Hi, I'd like you to start on a low tunnel tug: a driverless vehicle that drives under a parked cart, raises a pin into it and tows it away. The buyer supplies line-side logistics to machine builders, who fit it into the assembly lines they sell. We'd make about 120 a year. It's a mid-price product: cost matters, but a tug that breaks down stops a line, so a worn wheel or a dead drive has to come out without stripping the vehicle.

The loaded cart weighs 500 kg and stays on its own castors. It takes up to 360 N to keep it rolling over bad stretches and 470 N at most to start it. A stop with slack in the hitch can put 3 kN on the hitch. We need at least 45 m/min, the same in both directions because there's no room to turn round at the ends, and it must turn on the spot at crossings. Under the cart there is 450 mm between the castors, 250 mm of height and 1.8 m of length. The cart's catch plate is 12 mm thick, its underside 250 mm above the floor, with two sockets for 30 mm pins: one 258 mm ahead of centre and 55 mm to the right, the other 258 mm behind and 55 mm to the left. Use one or both.

Floors are dry but dusty, 5 to 40 °C, with steps up to 5 mm. It follows 50 mm magnetic tape and reads floor tags. Eight hours of level towing on a charge, from 24 V chargers. Keep it under 150 kg so a light hoist can lift it. It has to meet ISO 3691-4 and stop within 1 m, cart included. We have our own sheet-metal, machining, welding and assembly shops, and regular suppliers for castings, forgings, extrusions, plastics, rubber, electronics and coatings.

The designer's answer:

**What 470 N asks of a light vehicle**

The cart rolls on its own castors, so the deck carries nothing. The hard part is grip. Two driven wheels of 150 mm share the pull: 470 / 2 × 0.075 = 17.6 N m each at most, and 13.5 N m at 360 N. If urethane on a dry floor gives a friction of 0.5, the driven wheels must press down with at least 940 N. That is most of the weight of a vehicle that has to stay under 150 kg.

The other cases are 3 kN sideways on a raised pin, a 5 mm step under any wheel, and a stop with 643 kg rolling.

**Choices that fix the layout**

| Question | Chosen | Alternative | Why it loses |
|---|---|---|---|
| Drive | Two driven wheels amidships, four castors | One steered drive wheel | It needs 35 N m, and 940 N on one contact patch |
| Motor position | Lengthwise, right-angle gearbox | In line with the axle | Motor, brake and encoder are 137 mm long; there is 107 mm from carrier to centreline, before any gearbox |
| Wheel guide | Upright rails | 150 mm swing arm pivoted at axle height | Pull shifts the wheel load by 235 × 75 / 150 = 118 N, up one way and down the other |
| Hitch | Both pins | One pin | It is 55 mm off centre on a 366 mm track, so the nearer wheel takes 65%: 306 N, a friction of 0.57 |
| Pin lift | Spring up, crank down | Motor pushes up | A pin under a solid part of the plate stalls the motor; on a spring it waits |

Nose and tail are one assembly built twice, and so are the drive and pin modules. That gives equal running both ways and keeps the number of different pieces down.

**Holding the wheels down**

Each drive hangs on a 10 mm carrier between two size 15 rails, 310 mm apart. Two springs a wheel, at 3.43 N/mm and 65 mm of preload, give 446 N. With the drive's own weight the wheel presses with about 540 N. With all castors on the floor, friction needed is 470 / 1080 = 0.44, or 0.50 at full droop, where the load falls to 470 N.

The wheel rises 6 mm and drops 10 mm. The close arch in the side panel limits the rise. Steel spacers in the struts set the preload.

The wheel's load acts 51 mm outside the rails, 28 N m. The springs stand outside too and take back 18 N m. Each carriage is rated at 100 N m.

**Torque, speed and bearings**

A 400 W servo motor gives 1.27 × 25 × 0.85 = 27 N m at the wheel, against 17.6 needed; the peak is 38. At 2,650 rpm the wheel turns at 106 rpm, which is 50 m/min. The gearbox is rated at 30 N m.

Floor loads stay out of the gearbox. The axle runs in two 6204 bearings 26 mm apart. With 580 N at full rise, the outer one takes 580 × 51 / 26 = 1.1 kN, well within its static rating of about 6.5 kN.

**The hitch**

The 30 mm pin slides in a 50 mm bronze bush. Up, its tip is 279 mm above the floor, 17 mm past the catch plate. At 3 kN, with 41 mm from bush to mid-plate, bending is 123 N m and the stress 46 MPa. One pin may take the whole shock, so each is sized for it. Its 6 mm S355 bracket has two 8 mm gussets.

The lift spring pushes with 137 N when the pin is down and 90 N when it is up. The crank's throw is 29 mm, so it needs at most 137 × 0.029 = 4 N m; the worm motor gives 6. Half a turn at 20 rpm takes 1.5 s. Two inductive sensors report the pin itself, not the motor.

**Seeing and stopping at both ends**

Each end has a safety scanner hung upside down. It looks out through the 23 mm slit between bumper and nose, over 180 degrees. The drives ramp down at 0.6 m/s², which takes 0.833² / 1.2 = 0.58 m and asks 643 × 0.6 / 1080 = 0.36 of friction.

The contact edge has 12 mm of travel. It is the guard only when docking below 0.05 m/s, where switching, brake delay and stopping use 8 mm.

**Pieces for 120 a year**

That volume suits laser, brake press, lathe and mill. Only the wheel's tread gets a mould.

| Pieces | Material | Process and what it asks |
|---|---|---|
| Frame walls, bulkheads, lugs, outriggers | S235, 5 to 10 mm | Laser, some bent; tabs, slots and notches place them for welding |
| Rail pads | S235 | All four seats milled in one clamping of the welded frame |
| Deck; panels and noses | DC01, 3 and 2 mm | Laser, bends where needed, powder coat |
| Bumpers | S235, 3 and 5 mm | Laser, bend, weld |
| Drive carriers | S235, 10 mm | Laser; seats milled and bored after welding |
| Ballast plates | S235, 10 mm | Laser; all alike and stacked, so that the weight can be trimmed |
| Axles, housings, wheel flanges | C45 | Turned; axle seats ground |
| Pin blocks | C45 | Milled |
| Tow pins | Hardened shafting | Neck turned down to the soft core |
| Wheels | 6061-T6, urethane rubber | Hub turned, tread moulded on and cut true |
| Electrical trays, belly pans, scanner and tag reader brackets | 5052-H32 | Laser, bends where needed; the scanner brackets carry the tape sensor and must not be magnetic |
| Battery tray and strap, cart sensor bracket | Galvanised steel | Laser, bend, no coating |
| Headlight housings | ASA | Printed; too few for a mould |

Bought: motors, gearboxes, rails, bearings, castors, battery, scanners, safety controller, servo drivers, sensors and panel controls.

**Cables that move, and cables that don't**

The motor cables ride on the drives. They are clipped to a plate on each gearbox, hang in a slack loop and are gripped in the rear bulkhead, so suspension travel never reaches a plug. The trunk between front and rear bays runs between the gearboxes. Each nose's leads have service loops, so it can be lifted before it is unplugged.

**Assembly and service**

Weld, machine and coat the frame. Add castors, then the bench-built pin modules from above, and the belly pans with their ballast and the drives from below. Wheels, sensors, wired trays and battery follow, then bumpers, noses, side panels and deck.

A wheel comes off outward with five screws. A drive leaves downward after the deck, its side panel, wheel, four rail screws, two strut nuts, plugs and cable clips. Four captive M10 ring screws, four M4 and six M3 screws hold the deck; the rings also lift the vehicle.

**Check against the brief**

- **500 kg cart, 360 and 470 N:** torque met. Grip to be tested on dusty floor; it needs 0.44, and 0.50 at full droop, all that is assumed for a dry one. If it slips, the tread's compound must change, as the castors have no load to spare.
- **3 kN on the hitch:** pin met at 46 MPa, as even its soft core yields above 300; welded bracket to be tested. It is not sized for a full-speed crash.
- **45 m/min:** met, 50.
- **Both directions:** met by the layout.
- **Turning on the spot:** met for the tug alone, whose castors resist with 323 × 0.5 × 0.57 = 92 N m even if they skid, against 99; with a cart missed on bad stretches, elsewhere to be tested. At a friction of 0.5 the wheels give 540 × 0.5 × 0.366 = 99 N m, enough for 110 N of castor drag 0.9 m out, so not on bad stretches. There it takes up to 470 × 0.9 = 423 N m to start the turn, more than this track can grip even at 150 kg. Question to the buyer: can every crossing have floor on which the cart starts to turn at 110 N?
- **Space under the cart:** met standing level, at 406 wide, 230 high with pins down, and 1,606 long, in 450, 250 and 1,800; height to be tested at 470 N, when the leading castors keep only (1403 − 1080 − 241) / 2 = 41 N.
- **Catch plate:** reach met, full pin diameter 14 mm past it; finding both sockets at once, with 3 mm of chamfer, to be tested.
- **5 mm steps:** travel met, 6 up and 10 down; crossing with a cart to be tested.
- **Under 150 kg:** not shown yet, 143 kg specified: about 132.5 by the volumes of the pieces, and 10.5 of ballast. That leaves 7 kg for cables and paint, which are not in the sum. To be weighed before release; if it is heavier, ballast plates come out, down to 143 kg.
- **Eight hours:** level towing takes 170 W at 620 kg, so 170 × 643 / 620 = 176 W here, and 24 × 60 / 176 = 8.2 h, a thin margin; to be tested. It is gone once the pack has lost 2% of its capacity, so a larger pack has to be worked out, with ballast taken out for its weight. A constant 360 N takes 300 W at the wheels alone and would not last the shift.
- **Stop within 1 m:** 0.58 m of braking leaves 0.5 s for detection; to be tested.
- **ISO 3691-4, dust, temperature, tape and tag reading:** to be tested. For the standard, the performance level of each safety function and the scanner fields past the cart's castors must be worked out too.
- **Wheel and drive service:** wheel met; a drive needs the deck and one side panel off, time to be tested.
- **24 V charging:** met; the 24 V pack charges at 30 A, through a 40 A fuse and a 50 A socket.
- **120 a year:** the processes suit it, with one mould; shop hours are still to be added up.
- **Mid-price:** not costed.

Trade-offs I accept: it tows only with both pins engaged. The strong springs leave little on the castors: without ballast 1,300 − 1,080 = 220 N in all, and 140 N with both wheels at full rise. The pull also acts 256 mm up and asks 470 × 256 / 500 = 241 N of the trailing castors when the tug starts back the way it came, with them still turned inward; so without ballast the leading ones would lift. Keeping every castor down, even at full rise, takes (1160 + 241) / 9.81 = 143 kg. So each belly pan carries five 10 mm steel plates, on the side away from the pin module: 10 × 1.05 = 10.5 kg in all. They take nearly half of the battery's margin, and at full rise they leave 243 N on the castors against the 241 needed. The springs' tolerance is more than that, so this is to be tested. Wheel loads are therefore checked on scales, and the strut spacers changed if needed, though less preload costs grip.

**Open points**

Not yet in the model that follows:

- **Crossings:** nothing is changed for them; release waits for the buyer's answer.
- **Battery:** the pack drawn is still the 60 Ah one.

design.py (build123d, millimetres) builds the pieces and their assembly, and ends with product, the parts list, where each made piece names the folder of its shop programs. Its other words: bodies: what moves as one, the first standing still; joins: how the copies of a body hold; joints: a tree, each at 0 in the pose drawn; stops: copies that meet at the end of a range; couples: gears, screws, belts and cables; followers: pushed along until they touch; rolls: how it runs on the floor; springs: their two ends; cables: drawn only; order: each copy with the way it comes from, and how far; show: about six seconds of the product at work; along: threaded on before the wire is fixed; carries: the load of its use; yearly: how many are made in a year; spec: the ratings, loads, sizes and flows of such a product; drives: what moves each axis; tools: tool points with their payload. Part 1 of 4:

FILE: design.py
"""Two-way tunnel tug: it drives under a cart, raises a pin and tows 500 kg.

The nose points to -y and the vehicle's left is +x. Tail, rear bumper and rear pin module are the front ones, and the right wall and drive the left ones, turned half round.
Screws and nuts without a locking ring are set with medium thread lock.
"""

import functools
import math

from build123d import *


# ---- Standard sizes
PITCH = {3: 0.5, 4: 0.7, 5: 0.8, 6: 1, 8: 1.25, 10: 1.5}
CLEAR = {3: 3.4, 4: 4.5, 5: 5.5, 6: 6.6, 8: 9, 10: 11}
CAP_HEAD = {3: (5.5, 2.5), 4: (7, 3), 5: (8.5, 4), 6: (10, 5), 8: (13, 6)}  # ISO 4762: diameter, key
BUTTON_HEAD = {3: (5.7, 2), 4: (7.6, 2.5), 5: (9.5, 3), 6: (10.5, 4)}  # ISO 7380: diameter, key
SUNK_KEY = {3: 2, 4: 2.5, 5: 3}  # ISO 10642
SUNK_HEAD = 2.24  # its head, in thread diameters
PANEL_HOLE = 22.3  # IEC 60947 panel controls
NUT_H, THIN_NUT_H = 8.4, 5  # M10
WELD_NUT = (17, 8, 12.5)  # DIN 929 M10: flats, height, hole in the plate
CLINCH_HOLE = 8.7  # M6 self-clinching nut
DOWEL, DOWEL_HOLE = (4, 12), 3.98  # ISO 2338 m6
LEAD_IN = 0.5

# ---- Skin
HALF_WIDTH = 200
HALF_DECK = 600
HEIGHT = 230
SKIN = 2
SKIN_BEND = 2
DECK_T = 3
DECK_SKIRT_Z = 199
SIDE_Z = (20, 198)
SIDE_CORNER = 6
SEAM = 1
VENT_AT = (320, 110)
VENT_GRID = (3, 8)
VENT_PITCH = (55, 10)
VENT_SLOT = (50, 6)
VENT_CORNER = 16
LIGHT_AT = (332, 38)
LIGHT_SLOT = (145, 10)
LIGHT_WEB = 5
LIGHT_NOTCH = (292, 3)
DIFFUSER = (300, 18, 3)
DIFFUSER_TAPE, TAPE_PITCH = (296, 3, 0.5), 14  # a strip of foam tape above and below the slots lets the acrylic grow on the steel
RATING_PLATE = (94, 57, 0.5)
RATING_AT = (-544, 111)
SERVICE_WINDOWS = (((470, 156), (120, 56, 10)), ((250, 172), (40, 40, 10)))  # place and size; left side only
SIDE_SCREW_Y = (200, 552)
SIDE_SCREW_Z = (63, 182)
DECK_SCREW_Y, DECK_SCREW_Z = (SIDE_SCREW_Y[1], 0, -SIDE_SCREW_Y[1]), 213
SKIRT_LUG_Y = (-35, 10)  # its web stands beside the cart sensor's bracket
PIN_AT = (-55, -258)
PIN_HOLE = 45
CART_SENSOR_AT = (-156, 0)
CART_SENSOR_HOLE = 13
RECESS_AT = (126, 312)
RECESS = (80, 40, 8)  # length, width, corner radius
CUP_DEPTH, CUP_FLOOR, CUP_WALL = 5, 3, 4
RING_X, CUP_SCREW_X = 114, 155
RING_L, RING_THREAD, RING_WAIST = 22, 9, 7.5
DECK_LUG_W, DECK_LUG_HEAD, DECK_LUG_ENDS = 34, 44, (14, 9)  # its ends lie beyond its two holes
DECK_KEY, DECK_KEY_AT = (6, 40), (156, 15)  # the wrong way round, this stud stands on the cart sensor's bracket

# ---- Nose and tail
SLOPE_ANGLE = 23
NOSE_Z = 88
NOSE_CORNER_Y = -715
NOSE_FRONT = (82, -791)
NOSE_GAP = 0.4
NOSE_SCREW_Y, NOSE_SCREW_Z = -616, (118, 188)
TOP_SCREWS = ((185, 38), (80, 38), (83, 159))  # across, and down the slope
STOP_AT, START_AT, KEY_AT, PUCK_AT = (-97, 114), (-123, 68), (-163, 68), (121, 96)
STOP_SCREW_GRID = (30, 38)
PUCK_HOLE, PUCK_LUG, PUCK_LUG_ANGLE = 16.3, (32, 12), 45  # the lug on its rim: reach and width
RIDGE_HALF = 67
RIDGE = ((-630, 220), (-766, 199.5), (-789.5, 151.5))  # heel, knee, toe
SCANNER_WINDOW = (104, 60, 196)  # width, from and to down the slope
FRONT_SLOT = (136, 14, 4)
FRONT_SLOT_Z = 124
SLOT_WINDOW = (152, 26, 2)
LAMP_WINDOW = ((14, 99), (127, 99), (127, 137), (14, 165))  # along the corner facet, and height
LAMP_WINDOW_R = 8
LAMP_SCREWS = ((10.5, 100), (131, 100), (131, 137.5), (10.5, 161.5))
LAMP_AT, LAMP_TIE_AT = (45, 131), (84, 135)
LAMP_FLANGE = ((5, 94), (136.5, 94), (136.5, 142), (5, 170))
LAMP_BACK, LAMP_RIM, LAMP_RIM_W, LENS_T, LAMP_POCKET, INSERT_HOLE = 8, 2.6, 4, 2, 8, (4, 5)
LAMP_BEZEL, LAMP_BARREL, LENS_LEDGE, TIE_MOUNT = 38, 30, 1.5, (9, 15, 7)

# ---- Bumpers
BUMPER_Z = (24, 65)
BUMPER_CORNER_Y = -741
BUMPER_FRONT = (88, -803)
EDGE_T, CARRIER_T = 20, 3  # the edge switches at 3 and gives 12, back to the plane of the nose
EDGE_TAIL = (168, 20)
END_PLATE_T = 5
END_PLATE_Y = (-606, -672, -698)  # heel, shoulder, foot of its ramp
END_PLATE_TOP = 84
BUMPER_SCREW_AT, BUMPER_SCREW_GRID = (-648, 54), (38, 22)
RIB_Z, RIB_W, RIB_REAR_Y, RIB_CORNER_X, SOCKET_AT = 56, 14, -689, 150, (182, -704)

# ---- Frame
PLATE, THICK_PLATE = 5, 10
TAB, TAB_PLAY, TAB_SHORT = 24, 0.2, 1  # tabs and slots place the plates for welding; a tab ends short of the far face
LIGHT_PLATE, LIGHT_BEND = 3, 3
FRAME_HALF = HALF_WIDTH - SKIN
FIT_GAP = 0.4  # a side, where deck, nose, bumper and battery tray slip over or into the welded frame
CORNER_X = FRAME_HALF - FIT_GAP - PLATE
FRAME_Z = (25, HEIGHT - DECK_T)
WALL_X = 140
MID_Y, MID_T, END_Y = 202, 8, 585
MID_TAB_Z, END_TAB_Z, DECK_TAB_Y = (60, 190), (135, 200), 562
CASTOR_DECK_Y, CASTOR_DECK_T = 445, 8
CORNER_Y, CORNER_Z = (535, 684), (30, 223)
OUTRIGGER_LEG, OUTRIGGER_MARGIN, OUTRIGGER_TABS, GUARD_X, GUARD_SNIPE = 34, 12, 100, 193.5, 14
GROMMET_HOLE, TRUNK_HOLE, COAX_HOLE = 40, 50, 16
MID_GROMMETS, TRUNK_AT, COAX_AT = ((34, 52), (85, 152)), (24, 110), (100, 210)
PAN_Z, PAN_FLANGE_Z, PAN_SCREW_Y, PAN_SCREW_Z, PAN_NOTCH = 22, 68, (240, 410), 56, (30, 14, 16)  # the notch: place, width, depth
BALLAST, BALLAST_AT, BALLAST_COUNT, BALLAST_HOLES = (64, 210), (98, -321), 5, 150  # 5.2 kg an end: with 143 kg every castor stays down
SHELF_S, SHELF_HALF, SHELF_ARM, SHELF_PAD = (20, 50), 196, (56, 73), (148, 170, 93)
BOX = (120, 44, 20)  # distribution boxes
BOX_HOLES, BOX_PORT_PITCH, PLUG_H = 110, 20, 8
NOSE_BOX_AT, BAY_BOX_AT = (70, 172), (75, 202)
BOX_GLANDS, BOX_GLAND_HOLE = (-25, 0), 16
FAN_SIZE, FAN_T, FAN_PITCH, FAN_BORE = 80, 25, 71.5, 76  # 80 mm fan
GRILLE, FILTER_FLANGE, FILTER_T = (9, 14), 4, 10  # the grille: slot and pitch
LIGHT_BOARD = (296, 20, 1.6)
LIGHT_POSTS, LIGHT_POST_H, LIGHT_PLUG = (-112, 0, 96), 30, 64
WALL_CABLE_AT = (346, 176)
CHAIN_AT = (280, 40)
CHAIN_LINK, CHAIN_WIRE, CHAIN_PITCH = (13, 7), 1.5, 10.9  # three links hang, and two trail on the floor
CASTOR_AT = (123, 530)
CASTOR_D, CASTOR_W, CASTOR_H, CASTOR_TRAIL = 75, 25, 100, 30
CASTOR_PLATE, CASTOR_HOLES = (77, 67, 2.5), (61.5, 51.5)

# ---- Drive module: sizes along the axle are measured from the middle of the vehicle
WHEEL_D, WHEEL_W, WHEEL_FACE, HUB_D, TREAD_EDGE = 150, 40, 203, 113, 2
WHEEL_BOLTS, WHEEL_PCD, WHEEL_SINK = 5, 66, (14, 8.5)
HUB_BOSS, HUB_RIM, HUB_DISH, HUB_WEB, HUB_CAVITY = 48, 99, 2, 14, 94
RISE, DROOP = 6, 10  # at the wheel; the close arch limits the rise
ARCH_GAP = 2
AXLE_Z = WHEEL_D / 2
CARRIER_X, CARRIER_HEAD, CARRIER_BEAM, CARRIER_PAD = 107, 104, (364, 64), 54
SLIDE_Y, SLIDE_Z, SLIDE_HOLES = 155, 73, 60  # two upright rails a side: the wheel's pull and torque leave its load as it is
SLIDE_RAIL, SLIDE_WAIST, SLIDE_H, SLIDE_GAP = (15, 90, 15), 11, 24, 4.3  # ISO 12090 size 15
RAIL_PAD, RAIL_PAD_PROUD, RAIL_PAD_STOCK, RAIL_PINS, RAIL_PIN_PROUD = (30, 96, 10), 1, 2, 70, 3  # the rails' seats, milled in the welded frame
CARRIAGE, CARRIAGE_FLANGE, CARRIAGE_HOLES = (32, 61.4), (47, 39.4, 8.9), (38, 30)
SPIGOT, SPIGOT_L, HOUSING_BODY, HOUSING_FLANGE_T, HOUSING_LIP = 60, 4, 62, 10, (40, 3)
GEARBOX, GEARBOX_W, GEARBOX_PCD, GEARBOX_PILOT, GEARBOX_NECK, GEARBOX_THREAD = 84, 70, 90, 4, 60, 12
RATIO = 25
BEARING = (20, 47, 14)  # 6204
CIRCLIP_T, CIRCLIP_GROOVE, CIRCLIP_PLAY = 1.75, (49.5, 1.85), 0.15  # DIN 472
BEARING_RING, SPACER_L, INNER_SPACER, OUTER_SPACER = 28.6, 12, (26, 20.5), (46.8, 41)
AXLE_END, AXLE_STUB, AXLE_HEAD, AXLE_PILOT_L = 45, 17, 27, 5
FLANGE_D, FLANGE_T, FLANGE_HUB, FLANGE_NOSE = 79, 10, 34, 28
STUB_KEY, FLANGE_KEY = (5, 25, 3, 84), (6, 20, 3.5, 176)  # DIN 6885: width, length, depth in the shaft; and place
FLANGE_KEYWAY = 12.8  # from the axis
LOCK_NUT, AXLE_PITCH, AXLE_RELIEF = (32, 6), 1, (18.4, 2)  # KM4, M20 x 1
SEAT_RELIEF = 19.4
MOTOR, MOTOR_L, MOTOR_PCD, MOTOR_FLANGE_T, BRAKE_L, ENCODER_L = 60, 90, 70, 7, 29, 18
MOTOR_CABLES = {"power": 13, "encoder": 6}  # diameters
MOTOR_PLUGS = {"power": (-13, 75, 20), "encoder": (5, 128, 12)}  # height over the motor's axis, distance from its face, diameter
CLIP_W, CLIP_T, CLIP_LINER, CLIP_LEG, CLIP_AT = 12, 0.8, 1.5, (7.5, 6), 105  # P-clips; the leg runs from the cable to the screw, and on to its end
CABLE_PLATE_W, GLAND_NECK, GLAND_HOLES = 18, 10, {"power": (16, 135), "encoder": (21, 45)}  # pitch and angle of each pair of holes
SPRING_AT = (172, 100)
LUG_Z, LUG_W, LUG_END, LUG_HOLE = 55, 38, 192, 18
SPRING_WIRE, SPRING_D, SPRING_COILS, SPRING_FREE, SPRING_FITTED = 3.5, 36, 13, 160, 95  # 3.43 N/mm; two and the drive's weight give 540 N on a wheel, and 470 N at full droop
SPRING_SEAT, DROOP_WASHER, BUMP, STRUT_SPACER = (40, 10.5, 1.5), (30, 10.5, 2.5), (26, 13.6), (14, 11)
SPRING_BRACKET_Z, STRUT_BOLT_L = 200, 180  # with the spring free, 6 of the bolt stand out of its seat to start the nut
WALL_NOTCH = (126, 120)  # reach along y, and height

# ---- Tow pin module, about the pin's axis
PIN_D, PIN_STROKE, PIN_TOP, PIN_CHAMFERS = 30, 50, 229, (1, 3)
PIN_SPARE, PIN_OVERRUN = 1, 8  # the slots' ends lie 1 under the stroke and 1 short of the roller, which rises 8 clear of the block
PIN_BUFFER = (40, 29.6)  # 520 N/mm: it takes the 5 J of a pin that flies up in 4.5
PIN_NECK, PIN_THREAD = (20, 19.5), 18
BLOCK_Z, BLOCK_H, BLOCK_W, BLOCK_Y = 78, 20, 60, (-36.5, 33)
BRACKET_T, BRACKET_BEND, BRACKET_W, BRACKET_TOP, BRACKET_FRONT, BRACKET_FEET = 6, 10, 88, 205, -53.5, (46, 88)
BRACKET_SCREWS, BRACKET_EAR = (108, (58, 168)), (130, 24)
GUSSET_T, GUSSET_SPINE, GUSSET_KNEE, GUSSET_ARM, GUSSET_SNIPE, GUSSET_TAB_Z = 8, 0, (125, 175), 19, 20, 115
SPRING_FOOT, SPRING_FOOT_Z, SPRING_FOOT_SCREWS, SPRING_FOOT_THREAD = (96, 48, 6), 31, 26, 11
LINEAR_BUSH, LINEAR_PLAY = (45, 50, 74, 10, 60), 0.08  # body, length, flange, its thickness, hole circle; its flange is the LMF30's
GUIDE_X, GUIDE_D, GUIDE_L, GUIDE_THREAD = 22, 8, 16, 13
LIFT_WIRE, LIFT_D, LIFT_COILS, LIFT_FREE, LIFT_SPIGOT = 2.8, 44, 9.5, 192, (37, 6)  # on the pin's axis: 90 N with the pin up, 137 N with it down
ROLLER = (6, 19, 6)  # 626
ROLLER_RING, ROLLER_SPACER = 10.2, 2
CRANK_T, CRANK_HUB, CRANK_EYE, CRANK_BORE, CRANK_SCREW = 10, 26, 18, 12, 5
CRANK_KEY, CRANK_KEYWAY = 4, 7.8  # DIN 6885: width, and the keyway's reach from the axis
WORM_BOX, WORM_END, WORM_CAN, WORM_PILOT, WORM_SEAT = (64, 56, 44), 28, (42, 62), 22, 35
WORM_HOLES = ((20, 20), (20, -20), (-28, 20), (-28, -20))
PIN_SENSOR, PIN_SENSOR_NUT, PIN_SENSOR_GAP = (12, 35), (17, 4), 1.5  # IEC 60947-5-2, M12 x 1; it is sure to switch at 3.2
PIN_SENSOR_Y, PIN_SENSOR_LEAD, PIN_SENSOR_SLOT = 18, 3, 6  # each sees the block's side from 3 before the stroke's end, and is set in a slot of its own

# ---- Battery, trays and sensors
BATTERY, BATTERY_Z, BATTERY_GRIP, BATTERY_GRIP_X = (250, 350, 81), 140, (50, 100, 26), 75
BATTERY_WELL, BATTERY_PLUG, BATTERY_POLES = (60, 45), (37, 42, 16), 16
BUFFER, BUFFER_AT = (20, 11), (110, 158)
PAD, PAD_FITTED, PAD_Y = (40, 30, 3), 2, 150
BATTERY_TRAY_HALF, BATTERY_TRAY_LIP, BATTERY_SCREW_Y, BATTERY_SCREW_Z = 198, 34, 160, 159
STRAP_W, STRAP_FOOT, STRAP_SCREW_Y = 40, 23, 189
STRIP_T = 2
TRAY, TRAY_Y, TRAY_SPACER = (274, 210, 5), 470, (10, 5)
TRAY_SCREW_X, TRAY_SCREW_Y = 130, (464, 567)
BOARD, BOARD_AT, BOARD_HOLES, BOARD_POST_H = (170, 100, 1.6), (-40, 50), (160, 90), 10
BOARD_PLUGS = {"supply": (-62, 40), "front bay": (-22, 40), "rear bay": (30, 40), "horn": (64, 40), "nose": (-55, -40), "tail": (-17, -40), "safety": (18, -40), "can": (42, -40), "radio": (62, -40)}
RAIL_L, RAIL_AT, RAIL_HOLES, RAIL_SEAT = 176, (-33, -58), 166, 3.5  # EN 60715, 35 x 7.5
FOOT_T, FOOT_L = 3, 12
TRAY_UNITS = {"Radio": ((60, 70, 26), [(95, -52)]), "Converter": ((60, 70, 32), [(95, 55)]),  # size, places on the tray
              "Servo driver": ((76, 88, 34), [(-90, 46), (90, 46)]), "Contactor": ((46, 40, 58), [(0, 72)]), "Precharge unit": ((30, 30, 24), [(0, 0)]),
              "Main fuse": ((30, 34, 28), [(-95, -64)]), "Charge fuse": ((30, 34, 28), [(95, -64)]), "Distribution block": ((90, 36, 34), [(0, -70)]), "Brake chopper": ((30, 70, 34), [(62, -54)])}
FRONT_UNITS = ("Radio", "Converter")
WALL_UNITS = {"Isolator": ((48, 60, 34), 0, (440, 156)), "Charge socket": ((44, 44, 40), 0, (500, 156)),  # size, left or right wall, place on it
              "Brake release": ((36, 36, 34), 0, (250, 172)), "Horn": ((48, 60, 30), 1, (440, 156))}
WALL_TAGS = {"Isolator": [((-30, -10, 21), (-1, 0, 0)), ((-30, 10, 21), (-1, 0, 0))],  # mouth and way of each terminal
             "Charge socket": [((-14, 28, 14), (0, 1, 0)), ((14, 28, 30), (0, 1, 0)), ((-14, -28, 30), (0, -1, 0))],
             "Brake release": [((24, y, z), (1, 0, 0)) for z in (10, 26) for y in (-8, 8)], "Horn": [((-30, 10, 15), (-1, 0, 0))]}
RAIL_UNITS = {"Safety controller": ((90, 84, 66), -27), "Breakers": ((54, 84, 66), 45)}  # size, place along the rail
RAIL_CLAMP, RAIL_CLAMP_X = (6, 44, 32), 75
SCANNER_Y, SCANNER_SCREWS, SCANNER_SLOT = -695, (56, 151), 4  # its height is set in slots
SCANNER_CASE, SCANNER_OPTICS, SCANNER_CAP = (80, 72), (72, 62, 20), 4
SENSOR_BRACKET_W, SENSOR_ARM_Z, SENSOR_FOOT_Z, SENSOR_FOOT_Y, SENSOR_SCREWS = 130, 132, 50, -642, (110, 117)
GUIDE_SENSOR, GUIDE_SENSOR_Y, GUIDE_SCREWS = (165, 30, 25), -626, 100
READER, READER_Y, READER_Z, READER_WEB_Y, READER_SCREWS = (80, 60, 30), -482, 58, -522, 44
CART_BRACKET_Z, CART_BRACKET_W, CART_BRACKET_HOLE, CART_SCREWS = 200, 44, 8.3, (28, 176)
CART_SENSOR_L, CART_SENSOR_TOP, CART_NUT = 45, 225, (13, 4)  # M8 x 1 barrel
SENSOR_SEAT = 6

# ---- What follows from the sizes
LOW = (Align.CENTER, Align.CENTER, Align.MIN)
HIGH = (Align.CENTER, Align.CENTER, Align.MAX)
SIDES = (1, -1)
SLOPE_SIN, SLOPE_COS = math.sin(math.radians(SLOPE_ANGLE)), math.cos(math.radians(SLOPE_ANGLE))
SLOPE = Plane((0, -HALF_DECK, HEIGHT), (1, 0, 0), (0, -SLOPE_SIN, SLOPE_COS))
NOSE_PLAN = [(-HALF_WIDTH, -HALF_DECK - SEAM), (-HALF_WIDTH, NOSE_CORNER_Y), (-NOSE_FRONT[0], NOSE_FRONT[1]), NOSE_FRONT, (HALF_WIDTH, NOSE_CORNER_Y), (HALF_WIDTH, -HALF_DECK - SEAM)]
BUMPER_PLAN = [(-FRAME_HALF, BUMPER_CORNER_Y), (-BUMPER_FRONT[0], BUMPER_FRONT[1]), BUMPER_FRONT, (FRAME_HALF, BUMPER_CORNER_Y)]
CASTOR_DECK_TOP = CASTOR_H + CASTOR_DECK_T
CUP_Z = FRAME_Z[1] - CUP_DEPTH  # its floor
DECK_LUG_Z = CUP_Z - CUP_FLOOR - THICK_PLATE
TRAY_Z = CASTOR_DECK_TOP + TRAY_SPACER[1] + TRAY[2]
BATTERY_TRAY_X = WALL_X - FIT_GAP
BAY_Y = MID_Y + MID_T
OUTRIGGER_Z = sum(SIDE_SCREW_Z) / 2
OUTRIGGER_WEB = OUTRIGGER_MARGIN - OUTRIGGER_LEG  # its face toward the wheel, from the screws
SCANNER_TOP = (BUMPER_Z[1] + NOSE_Z + SCANNER_OPTICS[2]) / 2 + SCANNER_CASE[1]  # its window lies in the middle of the slit
SLIDE_X = WALL_X - RAIL_PAD_PROUD  # the rails' seats
CARRIER_FACE, CARRIAGE_X = CARRIER_X + THICK_PLATE, SLIDE_X - SLIDE_H
GEARBOX_X = CARRIER_X - GEARBOX_W
MOTOR_X = CARRIER_X - GEARBOX_W / 2
NUT_FACE = CARRIER_X + LOCK_NUT[1]  # the lock nut stands clear of the housing, for a hook spanner
BEARING_X = (NUT_FACE + SPACER_L, NUT_FACE + 2 * SPACER_L + BEARING[2])
CIRCLIP_X = BEARING_X[0] - CIRCLIP_PLAY - CIRCLIP_GROOVE[1]
BEARING_END = BEARING_X[1] + BEARING[2]
WHEEL_SEAT = WHEEL_FACE - HUB_WEB
HUB_PILOT_DEPTH = AXLE_PILOT_L + 2
AXLE_THREAD = (CARRIER_X - 1, NUT_FACE + 1)
LUG_TOP = LUG_Z + THICK_PLATE
SEAT_Z = LUG_TOP + SPRING_FITTED
DROOP_Z = LUG_Z - DROOP
STRUT_SPACER_L = SEAT_Z - DROOP_Z
PIN_L = PIN_TOP - BLOCK_Z - BLOCK_H  # above its shoulder
BRACKET_BACK = -PIN_AT[1] - BAY_Y
GUIDE_Z = BLOCK_Z + BLOCK_H / 2
CRANK_THROW = (PIN_STROKE + PIN_OVERRUN) / 2
PIN_BUFFER_H = BRACKET_TOP + LINEAR_BUSH[3] - LINEAR_BUSH[1] - BLOCK_Z - BLOCK_H - PIN_STROKE  # it meets the bush at the top of the stroke
CRANK_Z = BLOCK_Z + BLOCK_H + ROLLER[1] / 2 + CRANK_THROW
CRANK_Y = BRACKET_FRONT + PLATE + 1
PIN_SENSOR_Z = (BLOCK_Z + PIN_SENSOR_LEAD, BLOCK_Z + BLOCK_H + PIN_STROKE - PIN_SENSOR_LEAD)
LIFT_FITTED = BLOCK_Z - SPRING_FOOT_Z


def slope_z(y):
    """Height of the nose's sloping top."""
    return HEIGHT + (y + HALF_DECK) * SLOPE_SIN / SLOPE_COS


def grid(dx, dy, at=(0, 0)):
    return [(at[0] + i * dx / 2, at[1] + j * dy / 2) for i in SIDES for j in SIDES]


def ring(pcd, count, start):
    return [(pcd / 2 * math.cos(a), pcd / 2 * math.sin(a)) for a in (math.radians(start + 360 * k / count) for k in range(count))]


def facing(point, way, across=None):
    """The place whose z axis points that way."""
    return Plane(origin=point, x_dir=across, z_dir=way).location


def inset(points, by, closed=False):
    """The line through the points, moved to its left."""
    spots = [Vector(p) for p in points]
    ways = [(b - a).normalized() for a, b in zip(spots, spots[1:] + spots[:closed])]
    lefts = [Vector(-w.Y, w.X) for w in ways]
    pairs = zip(lefts[-1:] + lefts, lefts) if closed else zip(lefts[:1] + lefts, lefts + lefts[-1:])
    return [tuple(p + (a + b) * (by / (1 + a.dot(b))))[:2] for p, (a, b) in zip(spots, pairs)]


def bent_section(points, t, r):
    """Sheet t thick on the left of the line through the points, bent at the inner radius r."""
    other = inset(points, t)
    with BuildSketch() as section:
        Polygon(*points, *other[::-1], align=None)
        for k in range(1, len(points) - 1):
            a, b, c = (Vector(p) for p in points[k - 1:k + 2])
            radii = (r + t, r) if (b - a).cross(c - b).Z > 0 else (r, r + t)
            for corner, radius in zip((points[k], other[k]), radii):
                fillet(section.vertices().sort_by_distance(Vector(corner))[0], radius)
    return section.sketch


def outline(points, r=0):
    """A polygon with rounded corners."""
    with BuildSketch() as shape:
        Polygon(*points, align=None)
        if r:
            fillet(shape.vertices(), r)
    return shape.sketch


def circles(points, d, mode=Mode.SUBTRACT):
    """Round holes in the sketch that is being drawn."""
    with Locations(*points):
        Circle(d / 2, mode=mode)


def tabs(points, width, high):
    """Tabs on the sketch that is being drawn."""
    with Locations(*points):
        Rectangle(width, high)


def slots(points, width, high):
    """Slots for such tabs."""
    with Locations(*points):
        Rectangle(width + TAB_PLAY, high + TAB_PLAY, mode=Mode.SUBTRACT)


def bores(plane, points, d, depth):
    """Holes from a face of the part that is being built."""
    with Locations(*[plane.location * Location(p) for p in points]):
        Cylinder(d / 2, depth, align=HIGH, mode=Mode.SUBTRACT)


def tapped(plane, points, d, depth):
    """Blind threads, with the tap drill's hole three pitches deeper."""
    bores(plane, points, d, depth)
    bores(plane, points, round(d - PITCH[d], 1), depth + 3 * PITCH[d])


def countersinks(plane, points, d, depth):
    """Holes for ISO 10642 screws."""
    with Locations(*[plane.location * Location(p) for p in points]):
        Cylinder(CLEAR[d] / 2, depth, align=HIGH, mode=Mode.SUBTRACT)
        Cone(CLEAR[d] / 2, SUNK_HEAD * d / 2, (SUNK_HEAD * d - CLEAR[d]) / 2, align=HIGH, mode=Mode.SUBTRACT)


def turned(profile):
    """A half section of (radius, z) points, ready to revolve about z."""
    with BuildSketch(Plane.XZ) as section:
        Polygon(*profile, align=None)
    return section.sketch


def sleeve(outer, inner, length, z=0):
    with BuildPart() as part:
        with BuildSketch(Plane.XY.offset(z)):
            Circle(outer / 2)
            Circle(inner / 2, mode=Mode.SUBTRACT)
        extrude(amount=length)
    return part.part


def feet(size):
    """The two screws of a cased unit."""
    return [(0, s * (size[1] + FOOT_L) / 2) for s in SIDES]


# ======== Frame: one weldment

WALL_FEET = [[(y + dy, z + dz) for size, wall, (y, z) in WALL_UNITS.values() if wall == k for dy, dz in feet(size)] for k in range(2)]
SLIDE_SCREWS = [(0, s * SLIDE_HOLES / 2) for s in SIDES]
RAIL_PIN_HOLES = [(-(SLIDE_RAIL[0] + DOWEL[0]) / 2, s * RAIL_PINS / 2) for s in SIDES]
PAN_SCREWS = [(s * y, PAN_SCREW_Z) for s in SIDES for y in PAN_SCREW_Y]
BALLAST_SCREWS = [(BALLAST_AT[0], BALLAST_AT[1] + s * BALLAST_HOLES / 2) for s in SIDES]
BRACKET_BOLTS = [(s * BRACKET_SCREWS[0] / 2, z) for s in SIDES for z in BRACKET_SCREWS[1]]
TAB_REACH = 2 * (PLATE - TAB_SHORT)  # of a tab that is drawn about the plate's edge


def make_frame_wall():
    (notch_y, notch_z), (low, top) = WALL_NOTCH, FRAME_Z
    half = [(notch_y, notch_z), (notch_y, low), (CASTOR_DECK_Y, low), (CASTOR_DECK_Y, CASTOR_DECK_TOP), (END_Y, CASTOR_DECK_TOP), (END_Y, top)]
    with BuildPart() as wall:
        with BuildSketch():
            Polygon(*half, *[(-y, z) for y, z in half[::-1]], align=None)
            fillet([v for v in vertices() if abs(v.X) < notch_y + 1 and v.Y > low], 12)
            for s in SIDES:
                tabs([(s * END_Y, z) for z in END_TAB_Z], TAB_REACH, TAB)
                slots([(s * (MID_Y + MID_T / 2), z) for z in MID_TAB_Z], MID_T, TAB)
                slots([(s * (SIDE_SCREW_Y[0] + OUTRIGGER_WEB + PLATE / 2), OUTRIGGER_Z + k * OUTRIGGER_TABS / 2) for k in SIDES], PLATE, TAB)
                slots([(s * SPRING_AT[1], SPRING_BRACKET_Z + THICK_PLATE / 2)], TAB, THICK_PLATE)
                with Locations((s * RECESS_AT[1], top)):  # room for a cup of the deck
                    Rectangle(RECESS[1] + 6 * CUP_WALL, 2 * (CUP_DEPTH + CUP_FLOOR + 2), mode=Mode.SUBTRACT)
                    Rectangle(DECK_LUG_W + TAB_PLAY, 2 * (top - DECK_LUG_Z), mode=Mode.SUBTRACT)  # and a seat for its lug
                for k in range(-2, 3):  # grille behind the fan
                    with Locations((s * VENT_AT[0], VENT_AT[1] + k * GRILLE[1])):
                        SlotOverall(round(2 * math.sqrt(FAN_BORE ** 2 / 4 - (k * GRILLE[1]) ** 2)), GRILLE[0], mode=Mode.SUBTRACT)
                circles(grid(FAN_PITCH, FAN_PITCH, (s * VENT_AT[0], VENT_AT[1])), 4)
                slots([(s * SLIDE_Y, SLIDE_Z)], *RAIL_PAD[:2])
                circles([(s * WALL_CABLE_AT[0], WALL_CABLE_AT[1])], GROMMET_HOLE)
                circles([(s * (LIGHT_AT[0] + y), LIGHT_AT[1]) for y in LIGHT_POSTS], 3)
                circles([(s * BATTERY_SCREW_Y, BATTERY_SCREW_Z)], CLEAR[6])
                circles([(s * CART_SCREWS[0] / 2, CART_SCREWS[1])], 4)
            circles([CHAIN_AT], 5)
            circles(WALL_FEET[0], 4)  # on the right, the horn takes the isolator's holes
            with Locations((SKIRT_LUG_Y[0] + PLATE / 2, top)):  # a seat for the skirt lug
                Rectangle(PLATE + TAB_PLAY, 2 * (top - DECK_SCREW_Z) + TAB, mode=Mode.SUBTRACT)
            circles(PAN_SCREWS, CLEAR[6] + 0.4)
        extrude(amount=PLATE)
    return wall.part


def rail_pad_blank():
    with BuildPart() as blank:
        with BuildSketch(Plane.XY.offset(-RAIL_PAD_STOCK)):
            Rectangle(*RAIL_PAD[:2])
        extrude(amount=RAIL_PAD_STOCK + RAIL_PAD[2])
    return blank.part


def make_rail_pad():
    """Let into a wall and welded from outside. All four seats, z = 0, are then milled in one clamping of the frame; a rail lies on its seat and against two dowels."""
    with BuildPart() as pad:
        add(rail_pad_blank())
        split(bisect_by=Plane.XY)
        bores(Plane.XY.offset(RAIL_PAD[2]), SLIDE_SCREWS, CLEAR[5], RAIL_PAD[2])
        bores(Plane.XY.offset(RAIL_PAD[2]), RAIL_PIN_HOLES, DOWEL_HOLE, RAIL_PAD[2])
    return pad.part


def make_middle_bulkhead():
    with BuildPart() as bulkhead:
        with BuildSketch():
            with Locations((0, sum(FRAME_Z) / 2)):
                Rectangle(2 * WALL_X, FRAME_Z[1] - FRAME_Z[0])
            tabs([(s * WALL_X, z) for s in SIDES for z in MID_TAB_Z], TAB_REACH, TAB)
            circles(MID_GROMMETS, GROMMET_HOLE)
            circles([TRUNK_AT], TRUNK_HOLE)
            circles([(PIN_AT[0] + x, z) for x, z in BRACKET_BOLTS], 8)
            with Locations((PIN_AT[0], GUIDE_Z + CRANK_THROW)):  # the guide screws' heads travel here
                RectangleRounded(2 * GUIDE_X + 20, 2 * CRANK_THROW + 24, 8, mode=Mode.SUBTRACT)
            circles([(BAY_BOX_AT[0] + s * BOX_HOLES / 2, BAY_BOX_AT[1]) for s in SIDES], 4)
        extrude(amount=MID_T)
    return bulkhead.part


def make_end_bulkhead():
    with BuildPart() as bulkhead:
        with BuildSketch():
            with Locations((0, (CASTOR_DECK_TOP + FRAME_Z[1]) / 2)):
                Rectangle(2 * CORNER_X, FRAME_Z[1] - CASTOR_DECK_TOP)
            tabs([(s * CORNER_X, z) for s in SIDES for z in END_TAB_Z], TAB_REACH, TAB)
            slots([(s * (WALL_X + PLATE / 2), z) for s in SIDES for z in END_TAB_Z], PLATE, TAB)
            circles([(NOSE_BOX_AT[0] + x, NOSE_BOX_AT[1]) for x in BOX_GLANDS], BOX_GLAND_HOLE)
            circles([COAX_AT], COAX_HOLE)
            circles([(NOSE_BOX_AT[0] + s * BOX_HOLES / 2, NOSE_BOX_AT[1]) for s in SIDES], 4)
            circles([(s * SENSOR_SCREWS[0] / 2, SENSOR_SCREWS[1]) for s in SIDES], 5)
        extrude(amount=PLATE)
    return bulkhead.part


def make_castor_deck():
    with BuildPart() as deck:
        with BuildSketch():
            with Locations((0, -(CASTOR_DECK_Y + END_Y + PLATE) / 2)):
                Rectangle(2 * CORNER_X, END_Y + PLATE - CASTOR_DECK_Y)
            fillet(vertices().group_by(Axis.Y)[-1], 10)
            for s in SIDES:
                tabs([(s * CORNER_X, -DECK_TAB_Y)], TAB_REACH, TAB)
                circles(grid(*CASTOR_HOLES, (s * CASTOR_AT[0], -CASTOR_AT[1])), 8)
                circles([(s * READER_SCREWS / 2, READER_WEB_Y - 22), *[(s * TRAY_SCREW_X, -y) for y in TRAY_SCREW_Y]], 5)
        extrude(amount=CASTOR_DECK_T)
    return deck.part


def make_corner_plate():
    """Carries the side panel, the deck's skirt, the nose and the bumper."""
    rear, front, (low, top) = -CORNER_Y[0], -CORNER_Y[1], CORNER_Z
    with BuildPart() as plate:
        with BuildSketch():
            add(outline([(front, low), (rear, low), (rear, top), (-HALF_DECK - 6, top), (front, round(slope_z(front) - 4))], 3))
            slots([(-END_Y - PLATE / 2, z) for z in END_TAB_Z], PLATE, TAB)
            slots([(-DECK_TAB_Y, CASTOR_H + CASTOR_DECK_T / 2)], TAB, CASTOR_DECK_T)
            with Locations(Location((-HALF_DECK, HEIGHT), SLOPE_ANGLE) * Pos(-sum(SHELF_S) / 2, 0)):  # the shelf's seat
                Rectangle(SHELF_S[1] - SHELF_S[0] + TAB_PLAY, 2 * (SKIN + PLATE), mode=Mode.SUBTRACT)
            circles([(-SIDE_SCREW_Y[1], SIDE_SCREW_Z[1]), *grid(*BUMPER_SCREW_GRID, BUMPER_SCREW_AT)], 5)
            circles([(-SIDE_SCREW_Y[1], SIDE_SCREW_Z[0]), (-SIDE_SCREW_Y[1], DECK_SCREW_Z), *[(NOSE_SCREW_Y, z) for z in NOSE_SCREW_Z]], 3)
        extrude(amount=PLATE)
    return plate.part


def make_outrigger():
    """An angle from the frame wall out to the side panel, alike above and below z = 0; its web keeps the wheel's spray from the lights."""
    wall, leg, web = WALL_X + PLATE, (SIDE_SCREW_Z[1] - SIDE_SCREW_Z[0]) / 2 + OUTRIGGER_MARGIN, OUTRIGGER_Z - FRAME_Z[0]
    relief = FRAME_HALF - 2 * PLATE - 2
    half = [(wall, web - GUARD_SNIPE), (wall + GUARD_SNIPE, web), (GUARD_X, web), (GUARD_X, leg + PLATE), (relief, leg + PLATE)]
    with BuildPart() as angle:
        with BuildSketch():
            add(bent_section([(wall, OUTRIGGER_WEB), (FRAME_HALF, OUTRIGGER_WEB), (FRAME_HALF, OUTRIGGER_MARGIN)], PLATE, PLATE))
        extrude(amount=leg, both=True)
        with BuildSketch(Plane.XZ.offset(-OUTRIGGER_WEB)):
            Polygon(*half[::-1], *[(x, -z) for x, z in half], align=None)
            tabs([(wall, s * OUTRIGGER_TABS / 2) for s in SIDES], TAB_REACH, TAB)
        extrude(amount=-PLATE)
        bores(Plane.YZ.offset(FRAME_HALF), [(0, z - OUTRIGGER_Z) for z in SIDE_SCREW_Z], 5, PLATE)
    return angle.part


def make_skirt_lug():
    """An angle from a notch of the frame wall out to the middle screw of the deck's skirt."""
    (web, end), face = SKIRT_LUG_Y, FRAME_HALF - FIT_GAP
    with BuildPart() as angle:
        with BuildSketch():
            add(bent_section([(WALL_X + TAB_SHORT, web), (face, web), (face, end)], PLATE, PLATE))
        extrude(amount=TAB / 2, both=True)
        bores(Plane.YZ.offset(face), [(0, 0)], 3, PLATE)
    return angle.part


def make_nose_shelf():
    """Lies under the nose's top, in notches of the corner plates; its two arms pass beside the scanner."""
    (rear, front), (inner, outer), (pad_rear, pad_front, pad_x) = SHELF_S, SHELF_ARM, SHELF_PAD
    half = [(inner, -front), (inner, -pad_front), (pad_x, -pad_front), (pad_x, -pad_rear), (outer, -pad_rear), (outer, -front), (SHELF_HALF, -front), (SHELF_HALF, -rear)]
    with BuildPart() as shelf:
        with BuildSketch():
            Polygon(*half, *[(-x, y) for x, y in half[::-1]], align=None)
            fillet([v for v in vertices() if abs(v.X) < SHELF_HALF - 1], 4)
            circles([(s * x, -down) for x, down in TOP_SCREWS for s in SIDES], 4)
        extrude(amount=PLATE)
    return shelf.part


def lug(root, through, hole):
    """A tongue for a strut, with its hole at the origin; at -x its tab goes into a plate of the thickness through."""
    tip = LUG_END - SPRING_AT[0]
    with BuildPart() as tongue:
        with BuildSketch():
            with Locations(((tip - root) / 2, 0)):
                Rectangle(root + tip, LUG_W)
            fillet(vertices().group_by(Axis.X)[-1], 8)
            tabs([(-root, 0)], 2 * (through - TAB_SHORT), TAB)
            circles([(0, 0)], hole)
        extrude(amount=THICK_PLATE)
    return tongue.part


def make_spring_bracket():
    return lug(SPRING_AT[0] - WALL_X - PLATE, PLATE, CLEAR[10])


def make_deck_lug():
    """Lies across a frame wall, with its shoulders against it; the ring screw passes at the origin, into a weld nut."""
    inner, shoulder, outer = -DECK_LUG_ENDS[0], WALL_X + PLATE - RING_X, CUP_SCREW_X - RING_X + DECK_LUG_ENDS[1]
    half = [(inner, -DECK_LUG_W / 2), (shoulder, -DECK_LUG_W / 2), (shoulder, -DECK_LUG_HEAD / 2), (outer, -DECK_LUG_HEAD / 2)]
    with BuildPart() as plate:
        with BuildSketch():
            Polygon(*half, *[(x, -y) for x, y in half[::-1]], align=None)
            fillet([v for v in vertices() if abs(v.X - shoulder) > 1], 8)
            circles([(0, 0)], WELD_NUT[2])
            circles([(CUP_SCREW_X - RING_X, 0)], 4)
        extrude(amount=THICK_PLATE)
    return plate.part


def make_belly_pan():
    """Closes a bay from below and carries its ballast; its end flange stands under the castor deck, inward of the castors."""
    half, end, relief = WALL_X - FIT_GAP, -CASTOR_DECK_Y - 1 - SKIN, SKIN + SKIN_BEND + SKIN
    x, wide, deep = PAN_NOTCH
    with BuildPart() as pan:
        with BuildSketch(Plane.XZ.offset(BAY_Y + SEAM)):
            add(bent_section([(-half, PAN_FLANGE_Z), (-half, PAN_Z), (half, PAN_Z), (half, PAN_FLANGE_Z)], SKIN, SKIN_BEND))
        extrude(amount=-end - relief - BAY_Y - SEAM)
        with BuildSketch(Plane.YZ):
            add(bent_section([(end, CASTOR_H - SEAM), (end, PAN_Z), (end + 2 * relief, PAN_Z)], SKIN, SKIN_BEND))
        extrude(amount=half - relief, both=True)
        with Locations((x, end, CASTOR_H - SEAM)):  # for the tag reader's lead
            Box(wide, 2 * SKIN, 2 * deep, mode=Mode.SUBTRACT)
        bores(Plane.YZ.offset(half), [(-y, PAN_SCREW_Z) for y in PAN_SCREW_Y], CLINCH_HOLE, 2 * half)
        bores(Plane.XY.offset(PAN_Z + SKIN), BALLAST_SCREWS, CLEAR[6], SKIN)
    return pan.part


def make_ballast_plate():
    """Lies in a stack on the belly pan, on the side away from the pin module."""
    with BuildPart() as plate:
        with BuildSketch():
            RectangleRounded(*BALLAST, 5)
            circles([(0, s * BALLAST_HOLES / 2) for s in SIDES], CLEAR[6])
        extrude(amount=THICK_PLATE)
    return plate.part


# ======== Deck and sides

def make_deck():
    half = FRAME_HALF + DECK_T
    with BuildPart() as deck:
        with BuildSketch(Plane.XZ):
            add(bent_section([(half, DECK_SKIRT_Z), (half, HEIGHT), (-half, HEIGHT), (-half, DECK_SKIRT_Z)], DECK_T, SKIN_BEND))
        extrude(amount=HALF_DECK, both=True)
        with BuildSketch(Plane.XY.offset(HEIGHT)):
            with GridLocations(2 * RECESS_AT[0], 2 * RECESS_AT[1], 2, 2):
                RectangleRounded(*RECESS)
            circles([(s * PIN_AT[0], s * PIN_AT[1]) for s in SIDES], PIN_HOLE, Mode.ADD)
            circles([CART_SENSOR_AT], CART_SENSOR_HOLE, Mode.ADD)
        extrude(amount=-DECK_T, mode=Mode.SUBTRACT)
        for s in SIDES:
            countersinks(Plane((s * half, 0, 0), (0, s, 0), (s, 0, 0)), [(y, DECK_SCREW_Z) for y in DECK_SCREW_Y], 3, DECK_T)
    return deck.part


def make_deck_cup():
    """Welded under a recess of the deck; z = 0 is its rim. The thread in its floor keeps the ring screw captive."""
    length, width, radius = RECESS
    with BuildPart() as cup:
        with BuildSketch():
            RectangleRounded(length + 2 * CUP_WALL, width + 2 * CUP_WALL, radius + CUP_WALL)
        extrude(amount=-CUP_DEPTH - CUP_FLOOR)
        with BuildSketch():
            RectangleRounded(*RECESS)
        extrude(amount=-CUP_DEPTH, mode=Mode.SUBTRACT)
        bores(Plane.XY.offset(-CUP_DEPTH), [(RING_X - RECESS_AT[0], 0)], 10, CUP_FLOOR)
        bores(Plane.XY.offset(-CUP_DEPTH), [(CUP_SCREW_X - RECESS_AT[0], 0)], CLEAR[4] + 0.5, CUP_FLOOR)
    return cup.part


def make_right_side_panel():
    """Drawn from outside, its inner face on z = 0."""
    low, top = SIDE_Z
    end = HALF_DECK - SEAM
    with BuildSketch() as vent:
        with GridLocations(*VENT_PITCH, *VENT_GRID):
            Rectangle(*VENT_SLOT)
        RectangleRounded(*[(count - 1) * pitch + slot for count, pitch, slot in zip(VENT_GRID, VENT_PITCH, VENT_SLOT)], VENT_CORNER, mode=Mode.INTERSECT)
    with BuildPart() as panel:
        with BuildSketch():
            with Locations((0, (low + top) / 2)):
                Rectangle(2 * end, top - low)
            chamfer(vertices().group_by(Axis.Y)[0], SIDE_CORNER)
            with Locations((0, AXLE_Z + (RISE - DROOP) / 2)):  # wheel arch, for the whole travel
                SlotCenterToCenter(RISE + DROOP, WHEEL_D + 2 * ARCH_GAP, rotation=90, mode=Mode.SUBTRACT)
            for s in SIDES:
                with Locations((s * LIGHT_AT[0], low)):
                    Rectangle(LIGHT_NOTCH[0], 2 * LIGHT_NOTCH[1], mode=Mode.SUBTRACT)
                with Locations((s * LIGHT_AT[0], LIGHT_AT[1])):
                    with GridLocations(LIGHT_SLOT[0] + LIGHT_WEB, 0, 2, 1):
                        Rectangle(*LIGHT_SLOT, mode=Mode.SUBTRACT)
                with Locations((s * VENT_AT[0], VENT_AT[1])):
                    add(vent.sketch, mode=Mode.SUBTRACT)
            circles(SIDE_BUTTON_SCREWS, CLEAR[5] + 0.5)
        extrude(amount=SKIN)
        countersinks(Plane.XY.offset(SKIN), SIDE_SUNK_SCREWS, 3, SKIN)
    return panel.part


def make_left_side_panel():
    with BuildPart() as panel:
        add(make_right_side_panel())
        with BuildSketch():  # a hand reaches the isolator, the charge socket and the brake release here
            for spot, size in SERVICE_WINDOWS:
                with Locations(spot):
                    RectangleRounded(*size)
        extrude(amount=SKIN, mode=Mode.SUBTRACT)
    return panel.part


SIDE_BUTTON_SCREWS = [*[(s * y, SIDE_SCREW_Z[1]) for y in SIDE_SCREW_Y for s in SIDES], (-SIDE_SCREW_Y[0], SIDE_SCREW_Z[0])]
SIDE_SUNK_SCREWS = [(s * SIDE_SCREW_Y[1], SIDE_SCREW_Z[0]) for s in SIDES]


def rounded_plate(size, radius):
    with BuildPart() as plate:
        with BuildSketch():
            RectangleRounded(size[0], size[1], radius)
        extrude(amount=size[2])
    return plate.part


def make_light_diffuser():
    return rounded_plate(DIFFUSER, 2)


def make_rating_plate():
    return rounded_plate(RATING_PLATE, 3)


def make_light_board():
    with BuildPart() as board:
        with BuildSketch():
            RectangleRounded(*LIGHT_BOARD[:2], 2)
            circles([(y, 0) for y in LIGHT_POSTS], 3.2)
        extrude(amount=LIGHT_BOARD[2])
    return board.part


# ======== Nose and tail

def facet(k):
    """The outer face of the nose's skirt from its corner k to the next: x runs along it, y is the height."""
    a, b = Vector(NOSE_PLAN[k]), Vector(NOSE_PLAN[k + 1])
    return Plane(a, b - a, (b - a).cross(Vector(0, 0, 1)))


LAMP_FACETS = {1: facet(1), -1: facet(3).shift_origin(Vector(NOSE_PLAN[4]))}  # right and left, each from its outer corner


def on_slope(at):
    return (at[0], -at[1])


def make_nose_skirt():
    corners = [Vector(p) for p in NOSE_PLAN]
    ways = [(b - a).normalized() for a, b in zip(corners, corners[1:])]
    turns = [0, *(a.get_angle(b) for a, b in zip(ways, ways[1:])), 0]
    backs = [(SKIN_BEND + SKIN) * math.tan(math.radians(turn / 2)) for turn in turns]
    tops = [slope_z(p.Y) for p in corners]
    with BuildPart() as skirt:
        for k, way in enumerate(ways):
            start, end = backs[k], (corners[k + 1] - corners[k]).length - backs[k + 1]
            with BuildSketch(facet(k)):
                Polygon((start, NOSE_Z), (end, NOSE_Z), (end, tops[k + 1]), (start, tops[k]), align=None)
            extrude(amount=-SKIN)
            if turns[k + 1]:  # the bend to the next facet
                with BuildSketch(Plane(facet(k).origin + way * end, -facet(k).z_dir, -way)):
                    with Locations((0, -NOSE_Z)):
                        Rectangle(SKIN, tops[k + 1] - NOSE_Z, align=(Align.MIN, Align.MAX))
                revolve(axis=Axis(facet(k).from_local_coords((end, 0, -SKIN_BEND - SKIN)), (0, 0, 1)), revolution_arc=turns[k + 1])
        with BuildSketch(facet(2)):
            with Locations((NOSE_FRONT[0], FRONT_SLOT_Z)):
                RectangleRounded(*FRONT_SLOT)
        extrude(amount=-SKIN, mode=Mode.SUBTRACT)
        for s, plane in LAMP_FACETS.items():
            with BuildSketch(plane):
                add(outline([(s * u, z) for u, z in LAMP_WINDOW][::s], LAMP_WINDOW_R))
            extrude(amount=-SKIN, mode=Mode.SUBTRACT)
            countersinks(plane, [(s * u, z) for u, z in LAMP_SCREWS], 3, SKIN)
            countersinks(Plane((s * HALF_WIDTH, 0, 0), (0, s, 0), (s, 0, 0)), [(s * NOSE_SCREW_Y, z) for z in NOSE_SCREW_Z], 3, SKIN)
    return skirt.part


def make_nose_top():
    """Lies inside the skirt, flush with its edge; z = 0 is its outer face and -y runs down the slope."""
    edge = [(x, (y + HALF_DECK) / SLOPE_COS) for x, y in inset(NOSE_PLAN, SKIN)]
    width, near, far = SCANNER_WINDOW
    with BuildPart() as top:
        with BuildSketch():
            Polygon(*edge, align=None)
            fillet([v for v in vertices() if v.Y < -SHELF_S[0]], 2 * SKIN_BEND)
            with Locations((0, -(near + far) / 2)):
                RectangleRounded(width, far - near, 5, mode=Mode.SUBTRACT)
            circles([on_slope(at) for at in (STOP_AT, START_AT, KEY_AT)], PANEL_HOLE)
            circles([on_slope(PUCK_AT)], PUCK_HOLE)
            circles(grid(*STOP_SCREW_GRID, on_slope(STOP_AT)), CLEAR[3])
            circles([(s * x, -down) for x, down in TOP_SCREWS for s in SIDES], CLEAR[4] + 0.5)
        extrude(amount=-SKIN)
    return top.part


def make_ridge():
    """The hood over the scanner."""
    with BuildPart() as ridge:
        with BuildSketch(Plane.YZ):
            add(bent_section(RIDGE, SKIN, SKIN_BEND))
        extrude(amount=RIDGE_HALF, both=True)
    return ridge.part


def make_ridge_cheek():
    heel, knee, toe = inset(RIDGE, SKIN)
    with BuildPart() as cheek:
        with BuildSketch():
            Polygon(heel, knee, toe, (toe[0], NOSE_Z), (heel[0], NOSE_Z), align=None)
            fillet(vertices().sort_by_distance(Vector(knee))[0], SKIN_BEND)
            rear, front = heel[0] - 4, toe[0] + 1
            Polygon((rear, slope_z(rear)), (rear, HEIGHT), (front, HEIGHT), (front, slope_z(front)), align=None, mode=Mode.INTERSECT)
        extrude(amount=SKIN)
    return cheek.part

def lamp_window(less):
    """The outline of a headlight's window, made smaller all round."""
    return outline(inset(LAMP_WINDOW, less, closed=True), LAMP_WINDOW_R - less)


def make_right_headlight_housing():
    """Printed on its flat back. Its flange lies behind the skirt, below z = 0; its rim fills the window."""
    with BuildPart() as housing:
        extrude(outline(LAMP_FLANGE, 5), amount=-LAMP_BACK)
        extrude(lamp_window(NOSE_GAP), amount=LAMP_RIM)
        with BuildSketch(Plane.XY.offset(LAMP_RIM)):  # the lens's seat
            add(lamp_window(LAMP_RIM_W))
        extrude(amount=-LENS_T, mode=Mode.SUBTRACT)
        with BuildSketch(Plane.XY.offset(LAMP_RIM)):
            add(lamp_window(LAMP_RIM_W + LENS_LEDGE))
        extrude(amount=-LAMP_POCKET, mode=Mode.SUBTRACT)
        bores(Plane.XY, [LAMP_AT], LAMP_BARREL + 0.5, LAMP_BACK)
        bores(Plane.XY, [LAMP_TIE_AT], CLEAR[3], LAMP_BACK)
        bores(Plane.XY, LAMP_SCREWS, *INSERT_HOLE)  # for M3 heat-set inserts
    return housing.part


def make_left_headlight_housing():
    with BuildPart() as housing:
        add(mirror(make_right_headlight_housing(), Plane.YZ, mode=Mode.PRIVATE))
    return housing.part


def make_headlight_lens():
    with BuildPart() as lens:
        extrude(lamp_window(LAMP_RIM_W + NOSE_GAP), amount=LENS_T)
    return lens.part


def make_slot_window():
    return rounded_plate(SLOT_WINDOW, 3)


# ======== Bumpers

def bumper_line(back, end_x):
    """The bumper's front outline moved back, and ending at end_x."""
    _, left, right, end = (Vector(p) for p in inset(BUMPER_PLAN, back))
    end_y = right.Y + (end.Y - right.Y) * (end_x - right.X) / (end.X - right.X)
    return [(-end_x, end_y), (left.X, left.Y), (right.X, right.Y), (end_x, end_y)]


def edge_tail(s):
    """Where a tail of the contact edge passes the carrier, on the side s."""
    _, _, bend, end = (Vector(s * x, y, EDGE_TAIL[1]) for x, y in bumper_line(EDGE_T, EDGE_TAIL[0]))
    return Plane(end, end - bend, (end - bend).cross(Vector(0, 0, s)))


def make_bumper_carrier():
    with BuildPart() as carrier:
        extrude(bent_section(bumper_line(EDGE_T, FRAME_HALF), CARRIER_T, LIGHT_BEND), amount=BUMPER_Z[1] - BUMPER_Z[0])
        for s in SIDES:
            bores(edge_tail(s), [(0, 0)], 7, CARRIER_T)
    return carrier.part


def make_left_bumper_plate():
    (heel, shoulder, foot), (low, top) = END_PLATE_Y, BUMPER_Z
    with BuildPart() as plate:
        extrude(outline([(BUMPER_CORNER_Y, low), (heel, low), (heel, END_PLATE_TOP), (shoulder, END_PLATE_TOP), (foot, top), (BUMPER_CORNER_Y, top)], 2), amount=END_PLATE_T)
        countersinks(Plane.XY.offset(END_PLATE_T), grid(*BUMPER_SCREW_GRID, BUMPER_SCREW_AT), 5, END_PLATE_T)
    return plate.part


def make_right_bumper_plate():
    with BuildPart() as plate:
        add(mirror(make_left_bumper_plate(), Plane.YZ, mode=Mode.PRIVATE))
    return plate.part


def make_bumper_rib():
    """Stiffens the carrier from end to end, and widens into a gusset at each end plate."""
    outer, inner = bumper_line(EDGE_T + CARRIER_T, FRAME_HALF)[2:], bumper_line(EDGE_T + CARRIER_T + RIB_W, RIB_CORNER_X)[:1:-1]
    half = [*outer, (FRAME_HALF, RIB_REAR_Y), (RIB_CORNER_X + 20, RIB_REAR_Y), (RIB_CORNER_X, RIB_REAR_Y - 30), *inner]
    with BuildPart() as rib:
        with BuildSketch():
            Polygon(*half, *[(-x, y) for x, y in half[::-1]], align=None)
            fillet([v for v in vertices() if abs(v.X) < RIB_CORNER_X + 1], LIGHT_BEND)
            circles([(s * SOCKET_AT[0], SOCKET_AT[1]) for s in SIDES], CLEAR[6])
        extrude(amount=CARRIER_T)
    return rib.part


# ======== Drive module: z runs out along the axle, y is up, and the motor lies toward -x

GEARBOX_BOLTS = ring(GEARBOX_PCD, 4, 45)
WHEEL_SCREWS = ring(WHEEL_PCD, WHEEL_BOLTS, 90)
CARRIAGE_SCREWS = [p for s in SIDES for p in grid(*CARRIAGE_HOLES, (s * SLIDE_Y, 0))]


def carrier_blank():
    with BuildPart() as blank:
        with BuildSketch():
            RectangleRounded(*CARRIER_BEAM, 5)
            Circle(CARRIER_HEAD / 2)
            circles([(0, 0)], SPIGOT)
            circles(GEARBOX_BOLTS, CLEAR[6])
            circles(CARRIAGE_SCREWS, CLEAR[5])
            slots([(s * SPRING_AT[1], LUG_Z + THICK_PLATE / 2 - AXLE_Z) for s in SIDES], TAB, THICK_PLATE)
        extrude(amount=THICK_PLATE)
    return blank.part


def make_drive_carrier():
    with BuildPart() as carrier:
        add(carrier_blank())
        with Locations(*[(s * (CARRIER_BEAM[0] - CARRIER_PAD) / 2, 0, CARRIAGE_X - CARRIER_X) for s in SIDES]):  # milled seats for the carriages
            Box(CARRIER_PAD, CARRIER_BEAM[1], THICK_PLATE, align=LOW, mode=Mode.SUBTRACT)
    return carrier.part


def make_spring_lug():
    return lug(SPRING_AT[0] - CARRIER_FACE, THICK_PLATE, LUG_HOLE)


def housing_profile():
    seat, spigot, flange, body, lip = BEARING[1] / 2, (SPIGOT - 0.04) / 2, CARRIER_HEAD / 2, HOUSING_BODY / 2, HOUSING_LIP[0] / 2
    mouth, face, back, end = CARRIER_FACE - SPIGOT_L, CARRIER_FACE, CARRIER_FACE + HOUSING_FLANGE_T, BEARING_END + HOUSING_LIP[1]
    return [(seat + LEAD_IN, mouth), (spigot - LEAD_IN, mouth), (spigot, mouth + LEAD_IN), (spigot, face), (flange - LEAD_IN, face), (flange, face + LEAD_IN), (flange, back - LEAD_IN), (flange - LEAD_IN, back),
            (body, back), (body, end - 1), (body - 1, end), (lip, end), (lip, BEARING_END), (seat, BEARING_END), (seat, mouth + LEAD_IN)]


def make_bearing_housing():
    with BuildPart() as housing:
        revolve(turned(housing_profile()))  # seat for two 6204
        with Locations((0, 0, CIRCLIP_X)):  # DIN 472 groove
            Cylinder(CIRCLIP_GROOVE[0] / 2, CIRCLIP_GROOVE[1], align=LOW, mode=Mode.SUBTRACT)
        bores(Plane.XY.offset(CARRIER_FACE + HOUSING_FLANGE_T), GEARBOX_BOLTS, CLEAR[6], HOUSING_FLANGE_T)
    return housing.part


KEY_SEATS = {key: Plane.YZ.offset(d / 2 - key[2]).location * Pos(0, key[3]) for key, d in ((STUB_KEY, AXLE_STUB), (FLANGE_KEY, BEARING[0]))}


def axle_profile():
    stub, thread, seat, relief, head = (AXLE_STUB - 0.02) / 2, BEARING[0] / 2, (BEARING[0] + 0.01) / 2, AXLE_RELIEF[0] / 2, (AXLE_HEAD - 0.04) / 2
    (start, stop), end = AXLE_THREAD, WHEEL_SEAT + AXLE_PILOT_L
    return [(0, AXLE_END), (stub - 1, AXLE_END), (stub, AXLE_END + 1), (stub, start), (thread - 0.8, start), (thread, start + 0.8), (thread, stop), (relief, stop), (relief, stop + AXLE_RELIEF[1]), (seat, stop + AXLE_RELIEF[1]),
            (seat, WHEEL_SEAT), (head, WHEEL_SEAT), (head, end - 1), (head - 1, end), (0, end)]


def make_axle():  # its nut draws flange, bearings and spacers against its head, which pilots the wheel
    with BuildPart() as axle:
        revolve(turned(axle_profile()))
        add(sleeve(AXLE_HEAD, SEAT_RELIEF, AXLE_RELIEF[1], WHEEL_SEAT - AXLE_RELIEF[1]), mode=Mode.SUBTRACT)  # run-out of the grinding wheel
        for key, seat in KEY_SEATS.items():
            add(seat * parallel_key(key), mode=Mode.SUBTRACT)
    return axle.part
